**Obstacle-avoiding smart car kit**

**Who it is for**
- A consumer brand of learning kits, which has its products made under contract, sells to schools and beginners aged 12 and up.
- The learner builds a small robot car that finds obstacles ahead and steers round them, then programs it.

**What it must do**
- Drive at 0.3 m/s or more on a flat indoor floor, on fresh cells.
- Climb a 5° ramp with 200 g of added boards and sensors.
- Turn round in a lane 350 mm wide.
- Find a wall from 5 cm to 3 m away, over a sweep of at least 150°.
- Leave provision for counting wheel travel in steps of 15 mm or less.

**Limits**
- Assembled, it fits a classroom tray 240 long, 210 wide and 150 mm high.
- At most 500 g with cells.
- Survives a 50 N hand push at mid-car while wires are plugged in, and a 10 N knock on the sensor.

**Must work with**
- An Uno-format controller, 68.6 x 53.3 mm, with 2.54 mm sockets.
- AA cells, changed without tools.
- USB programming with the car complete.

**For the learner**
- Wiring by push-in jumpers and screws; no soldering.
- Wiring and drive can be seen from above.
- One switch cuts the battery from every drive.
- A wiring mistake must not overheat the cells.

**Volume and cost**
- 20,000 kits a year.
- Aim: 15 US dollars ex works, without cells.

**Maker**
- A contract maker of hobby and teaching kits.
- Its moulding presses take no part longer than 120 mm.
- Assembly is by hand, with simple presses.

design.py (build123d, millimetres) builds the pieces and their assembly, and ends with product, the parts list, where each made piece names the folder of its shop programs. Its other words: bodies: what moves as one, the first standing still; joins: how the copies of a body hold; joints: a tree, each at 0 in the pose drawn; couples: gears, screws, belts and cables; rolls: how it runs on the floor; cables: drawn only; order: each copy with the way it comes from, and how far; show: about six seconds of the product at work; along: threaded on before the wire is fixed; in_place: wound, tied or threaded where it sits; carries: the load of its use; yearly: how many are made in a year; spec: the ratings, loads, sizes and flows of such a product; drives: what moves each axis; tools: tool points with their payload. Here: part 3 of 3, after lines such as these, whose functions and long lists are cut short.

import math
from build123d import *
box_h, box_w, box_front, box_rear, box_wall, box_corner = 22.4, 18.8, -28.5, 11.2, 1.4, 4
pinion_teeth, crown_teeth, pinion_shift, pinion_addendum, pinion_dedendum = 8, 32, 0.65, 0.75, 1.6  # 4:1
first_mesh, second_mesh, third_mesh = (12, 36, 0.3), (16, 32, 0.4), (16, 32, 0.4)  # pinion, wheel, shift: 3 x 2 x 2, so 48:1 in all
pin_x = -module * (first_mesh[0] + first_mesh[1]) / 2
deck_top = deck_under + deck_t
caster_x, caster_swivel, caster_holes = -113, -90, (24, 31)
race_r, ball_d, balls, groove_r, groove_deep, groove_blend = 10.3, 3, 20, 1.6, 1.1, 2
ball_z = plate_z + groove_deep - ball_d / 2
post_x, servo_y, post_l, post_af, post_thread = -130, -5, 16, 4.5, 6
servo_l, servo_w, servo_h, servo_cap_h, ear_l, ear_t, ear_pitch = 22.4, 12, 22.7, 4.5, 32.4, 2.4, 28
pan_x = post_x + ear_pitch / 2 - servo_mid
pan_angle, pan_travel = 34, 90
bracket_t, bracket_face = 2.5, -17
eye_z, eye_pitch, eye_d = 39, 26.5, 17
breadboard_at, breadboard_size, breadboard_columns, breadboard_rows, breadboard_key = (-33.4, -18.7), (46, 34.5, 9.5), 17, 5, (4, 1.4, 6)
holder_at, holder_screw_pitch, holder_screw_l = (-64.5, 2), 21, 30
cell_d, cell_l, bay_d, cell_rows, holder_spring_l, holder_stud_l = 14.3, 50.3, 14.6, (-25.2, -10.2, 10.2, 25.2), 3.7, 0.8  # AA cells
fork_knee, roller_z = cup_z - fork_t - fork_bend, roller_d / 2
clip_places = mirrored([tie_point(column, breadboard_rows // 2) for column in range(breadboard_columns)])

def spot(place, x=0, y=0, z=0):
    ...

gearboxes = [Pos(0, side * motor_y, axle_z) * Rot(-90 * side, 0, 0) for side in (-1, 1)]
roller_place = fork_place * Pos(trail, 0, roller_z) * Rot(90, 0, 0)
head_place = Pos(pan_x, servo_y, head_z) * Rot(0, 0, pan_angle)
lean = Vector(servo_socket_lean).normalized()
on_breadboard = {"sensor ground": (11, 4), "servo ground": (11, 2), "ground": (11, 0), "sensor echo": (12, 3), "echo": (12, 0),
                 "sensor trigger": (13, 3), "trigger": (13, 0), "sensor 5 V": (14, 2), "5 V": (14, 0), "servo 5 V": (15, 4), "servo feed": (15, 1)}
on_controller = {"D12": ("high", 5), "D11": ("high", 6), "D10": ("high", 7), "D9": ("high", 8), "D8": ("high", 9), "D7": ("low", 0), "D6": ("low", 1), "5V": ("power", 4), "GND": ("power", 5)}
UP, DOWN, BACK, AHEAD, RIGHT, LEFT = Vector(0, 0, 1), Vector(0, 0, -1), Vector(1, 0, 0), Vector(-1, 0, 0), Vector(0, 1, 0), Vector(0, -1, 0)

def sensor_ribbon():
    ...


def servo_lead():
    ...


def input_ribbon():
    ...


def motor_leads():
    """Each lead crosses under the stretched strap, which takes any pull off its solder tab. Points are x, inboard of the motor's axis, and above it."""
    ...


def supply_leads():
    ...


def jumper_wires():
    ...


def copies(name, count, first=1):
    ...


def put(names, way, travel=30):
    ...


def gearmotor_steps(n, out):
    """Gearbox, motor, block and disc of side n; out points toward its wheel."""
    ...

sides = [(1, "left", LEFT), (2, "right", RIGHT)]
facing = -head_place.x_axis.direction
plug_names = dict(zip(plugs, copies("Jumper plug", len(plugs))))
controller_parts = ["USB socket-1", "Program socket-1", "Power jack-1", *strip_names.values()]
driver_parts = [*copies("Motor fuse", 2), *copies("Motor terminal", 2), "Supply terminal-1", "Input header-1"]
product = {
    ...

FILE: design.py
    "joints": [
        *[{"name": f"{side} {body}", "type": "hinge", "on": "frame", "moves": f"{side} {body}", "at": list(spot(box, x)), "axis": list(axis)} for (_, side, _), box in zip(sides, gearboxes)
          for body, x, axis in (("wheel", 0, LEFT), ("third gear", pin_x, LEFT), ("second gear", 0, LEFT), ("crown gear", pin_x, LEFT), ("rotor", box_front, BACK))],
        {"name": "caster swivel", "type": "hinge", "on": "frame", "moves": "fork", "at": [caster_x, 0, ball_z], "axis": list(UP)},
        {"name": "caster wheel", "type": "hinge", "on": "fork", "moves": "roller", "at": list(spot(roller_place)), "axis": list(roller_place.z_axis.direction)},
        {"name": "head pan", "type": "hinge", "on": "frame", "moves": "head", "at": [pan_x, servo_y, deck_top + servo_h], "axis": list(UP), "range": [-pan_travel - pan_angle, pan_travel - pan_angle]},
    ],
    "couples": [{"follows": f"{side} {follows}", "drive": f"{side} {drive}", "ratio": ratio, "between": [f"{a}-{n}", f"{b}-{n}"]} for n, side, out in sides for follows, drive, ratio, a, b in (
        ("third gear", "wheel", -third_mesh[1] / third_mesh[0], "Third gear", "Output gear"),
        ("second gear", "third gear", -second_mesh[1] / second_mesh[0], "Second gear", "Third gear"),
        ("crown gear", "second gear", -first_mesh[1] / first_mesh[0], "Crown gear", "Second gear"),
        ("rotor", "crown gear", out.Y * crown_teeth / pinion_teeth, "Motor pinion", "Crown gear"))],
    # A gearmotor (5 ohm) gives 0.08 N m stalled and 175 rpm loaded on 6 V. The wheels' ratings are what is left of that behind the cells (0.75 ohm), the bridge (1.8 V) and the motor's fuse (0.8 ohm):
    # 0.57 A with both stalled, 0.3 A for good, and 3.6 V when running.
    "drives": [
        *[{"joint": f"{side} wheel", "by": [f"Motor can-{n}", f"Motor armature-{n}"], "rated": 0.02, "peak": 0.038, "speed": 630} for n, side, _ in sides],
        {"joint": "head pan", "by": ["Servo case-1", "Servo output-1"], "rated": 0.06, "peak": 0.18, "speed": 500},
    ],
    "tools": [{"on": "Deck-1", "at": [holder_at[0], 0, deck_top], "payload_kg": 0.2}],
    "carries": [{"on": ["Deck-1"], "newtons": 2}],
    "rolls": {"along": list(AHEAD), "wheels": [[f"{side} wheel", f"Tyre-{n}"] for n, side, _ in sides]},
    # Supply rails
    #   6 V, 2 A peak: four AA cells; the red lead goes from the resettable fuse (1.6 A held) to the rocker switch, which is the stop and cuts every drive; the black lead goes to the driver's ground terminal.
    #   Switched 6 V: a red wire to the driver's supply terminal, and from there the two-core lead to the controller's jack.
    #     With all three drives starting at once it sags to 4.5 V on new cells, and to 3.3 V on half-used ones (5 V, 0.9 ohm), on which the bridge is under its listed 4.8 V and the car slows.
    #   Logic 5 V, 70 mA: the controller's low-drop regulator, behind a booster that holds 6 V from cells as low as 2.5 V; red and black jumpers take it to breadboard columns 14 and 11.
    #   Servo 5.1 to 6 V, 0.7 A peak: the driver's booster (1.2 A drawn at 3.3 V), which also feeds the logic of its bridge; a red wire takes it from the 5 V terminal to column 15.
    # Loads
    #   Left and right motor, 0.63 A stalled alone: bridge A and B of the L298N (2 A each), each through a resettable fuse (0.3 A held, 0.6 A trip) and a red and a black lead; inputs from D12 to D9 by the four-wire ribbon.
    #   Servo, 0.65 A stalled: its own 5 V and ground from the breadboard, pulses from D6, by its three-wire lead and three jumpers.
    #   Ranging board, 15 mA: logic 5 V, ground, trigger (D7) and echo (D8) by the arched ribbon and the breadboard.
    "cables": [*supply_leads(), *motor_leads(), *input_ribbon(), *servo_lead(), *sensor_ribbon(), *jumper_wires()],
    # Screws in metal threads and plain nuts get a drop of low-strength thread lock of a kind that is safe on acrylic
    # The wheels are pushed on once and stay on: the type B socket serves on the bench, and the finished car is programmed through the micro-B socket.
    "order": [
        {"put": ["Deck-1"]},
        # The deck tie is threaded while the underside is still bare; the servo's lead is slipped under it later.
        put(["Breadboard-1", *copies("Breadboard clip", len(clip_places))], UP), {"put": ["Deck tie-1"], "in_place": "tied"},
        *[step for n, side, out in sides for step in ({"group": f"{side} gearmotor", "steps": gearmotor_steps(n, out)}, put(f"@{side} gearmotor", DOWN))],
        put(copies("Block screw", 4), UP, 15),
        put("Servo post-1", UP, 10), put("Post screw-1", DOWN, 15),
        {"group": "caster", "steps": [
            {"put": ["Caster fork-1"]}, put("Ball cup-1", UP, 10), *[put(name, UP, 10) for name in copies("Caster ball", balls)], put("Caster plate-1", UP, 10), put("Swivel rivet-1", DOWN),
            put("Caster wheel-1", DOWN), put("Caster axle-1", BACK), put(copies("Caster standoff", 4), UP, 10), put(copies("Caster nut", 4), DOWN, 10)]},
        put("@caster", DOWN), put(copies("Standoff screw", 4), UP, 25),
        put(copies("Driver standoff", 4), DOWN, 10), put(copies("Driver nut", 4), UP, 10),
        {"group": "controller", "steps": [{"put": ["Controller board-1"]}, *[put(name, UP, 15) for name in controller_parts]]},
        put([*copies("Controller spacer", 3), "Strip spacer-1"], UP, 10), put("@controller", UP),
        put([*copies("Controller screw", 3), "Strip screw-1"], UP), put([*copies("Controller nut", 3), "Strip nut-1"], DOWN, 15),
        {"group": "driver", "steps": [
            {"put": ["Driver board-1"]}, *[put(name, DOWN, 15) for name in driver_parts],
            {"group": "bridge", "steps": [{"put": ["Heat sink-1"]}, put(copies("Sink pin", 2), UP, 10), put("Bridge chip-1", AHEAD, 20), put("Sink screw-1", AHEAD, 15)]}, put("@bridge", DOWN, 15), put(copies("Enable jumper", 2), DOWN, 10)]},
        put("@driver", DOWN), put(copies("Driver screw", 4), DOWN),
        {"group": "holder", "steps": [{"put": ["Cell holder-1", *copies("Holder link", 2), "Holder bridge-1", "Holder stud-1", "Holder spring-1"]}, put("Fuse-1", BACK, 10)]},
        put("@holder", DOWN), put(copies("Holder screw", 2), DOWN, 35), put(copies("Holder nut", 2), UP, 20),
        put("Switch-1", UP),
        put(["Servo case-1", "Servo output-1"], UP), put("Ear screw-1", UP, 15), {"put": ["Servo tie-1"], "in_place": "tied"},
        {"group": "ranger", "steps": [
            {"put": ["Ranging board-1"]}, *[put([f"Transducer-{n}", f"Transducer screen-{n}"], facing, 10) for n in (1, 2)], put("Crystal-1", facing, 10), put("Angle header-1", -facing, 10), put("Ribbon socket-1", DOWN, 10)]},
        {"group": "head", "steps": [
            {"put": ["Sensor bracket-1"]}, put("Servo horn-1", DOWN, 10), put(copies("Foot washer", 2), UP, 10), put(copies("Foot screw", 2), UP, 15), put(copies("Foot nut", 2), DOWN, 10),
            put("@ranger", -facing), put(copies("Ranger screw", 2), facing, 15), put(copies("Ranger nut", 2), -facing, 10)]},
        put("@head", UP, 15), put("Horn screw-1", UP, 60),
        put(copies("Switch contact", 2), DOWN, 10), put("Ribbon socket-2", DOWN, 15), *[put(plug_names[name], UP) for name in (*on_breadboard, *on_controller)],
        {"group": "servo plug", "steps": [{"put": ["Servo socket-1"]}, *[put(plug_names[name], lean, 20) for name in ("brown", "red", "orange")]]}, put("@servo plug", LEFT),
        put("Power plug-1", LEFT, 15), {"put": ["Wing tie-1"], "in_place": "tied"},
        *[step for n, side, out in sides for step in ({"group": f"{side} wheel", "steps": [{"put": [f"Rim-{n}"]}, put(f"Tyre-{n}", out)]}, put(f"@{side} wheel", out, 15))],
        put(copies("Cell", len(cell_rows)), DOWN, 20),
    ],
    "show": [
        {"move": {"caster swivel": -caster_swivel, "head pan": -pan_angle}, "seconds": 0.6},
        {"move": {"roll": 200, "caster wheel": math.degrees(200 / roller_z)}, "seconds": 1.5},
        {"move": {"head pan": pan_travel - pan_angle}, "seconds": 0.6},
        {"move": {"head pan": -pan_travel - pan_angle}, "seconds": 1},
        {"move": {"head pan": -pan_angle, "caster swivel": -3 * caster_swivel}, "seconds": 0.7},
        {"move": {"roll": 0, "caster wheel": math.degrees(400 / roller_z)}, "seconds": 1.5},
    ],
    "spec": {
        "grams": 442, "volts": 6,
        "loads": [
            {"on": "Sensor bracket-1", "newtons": 10, "way": list(-facing), "at": list(spot(head_place, bracket_face, 0, eye_z))},  # a knock of four times what the stalled wheels push with
            {"on": "Deck-1", "newtons": 50, "way": list(DOWN), "at": [breadboard_at[0], 0, deck_top]},  # a hand that pushes a plug home
        ],
    },
}
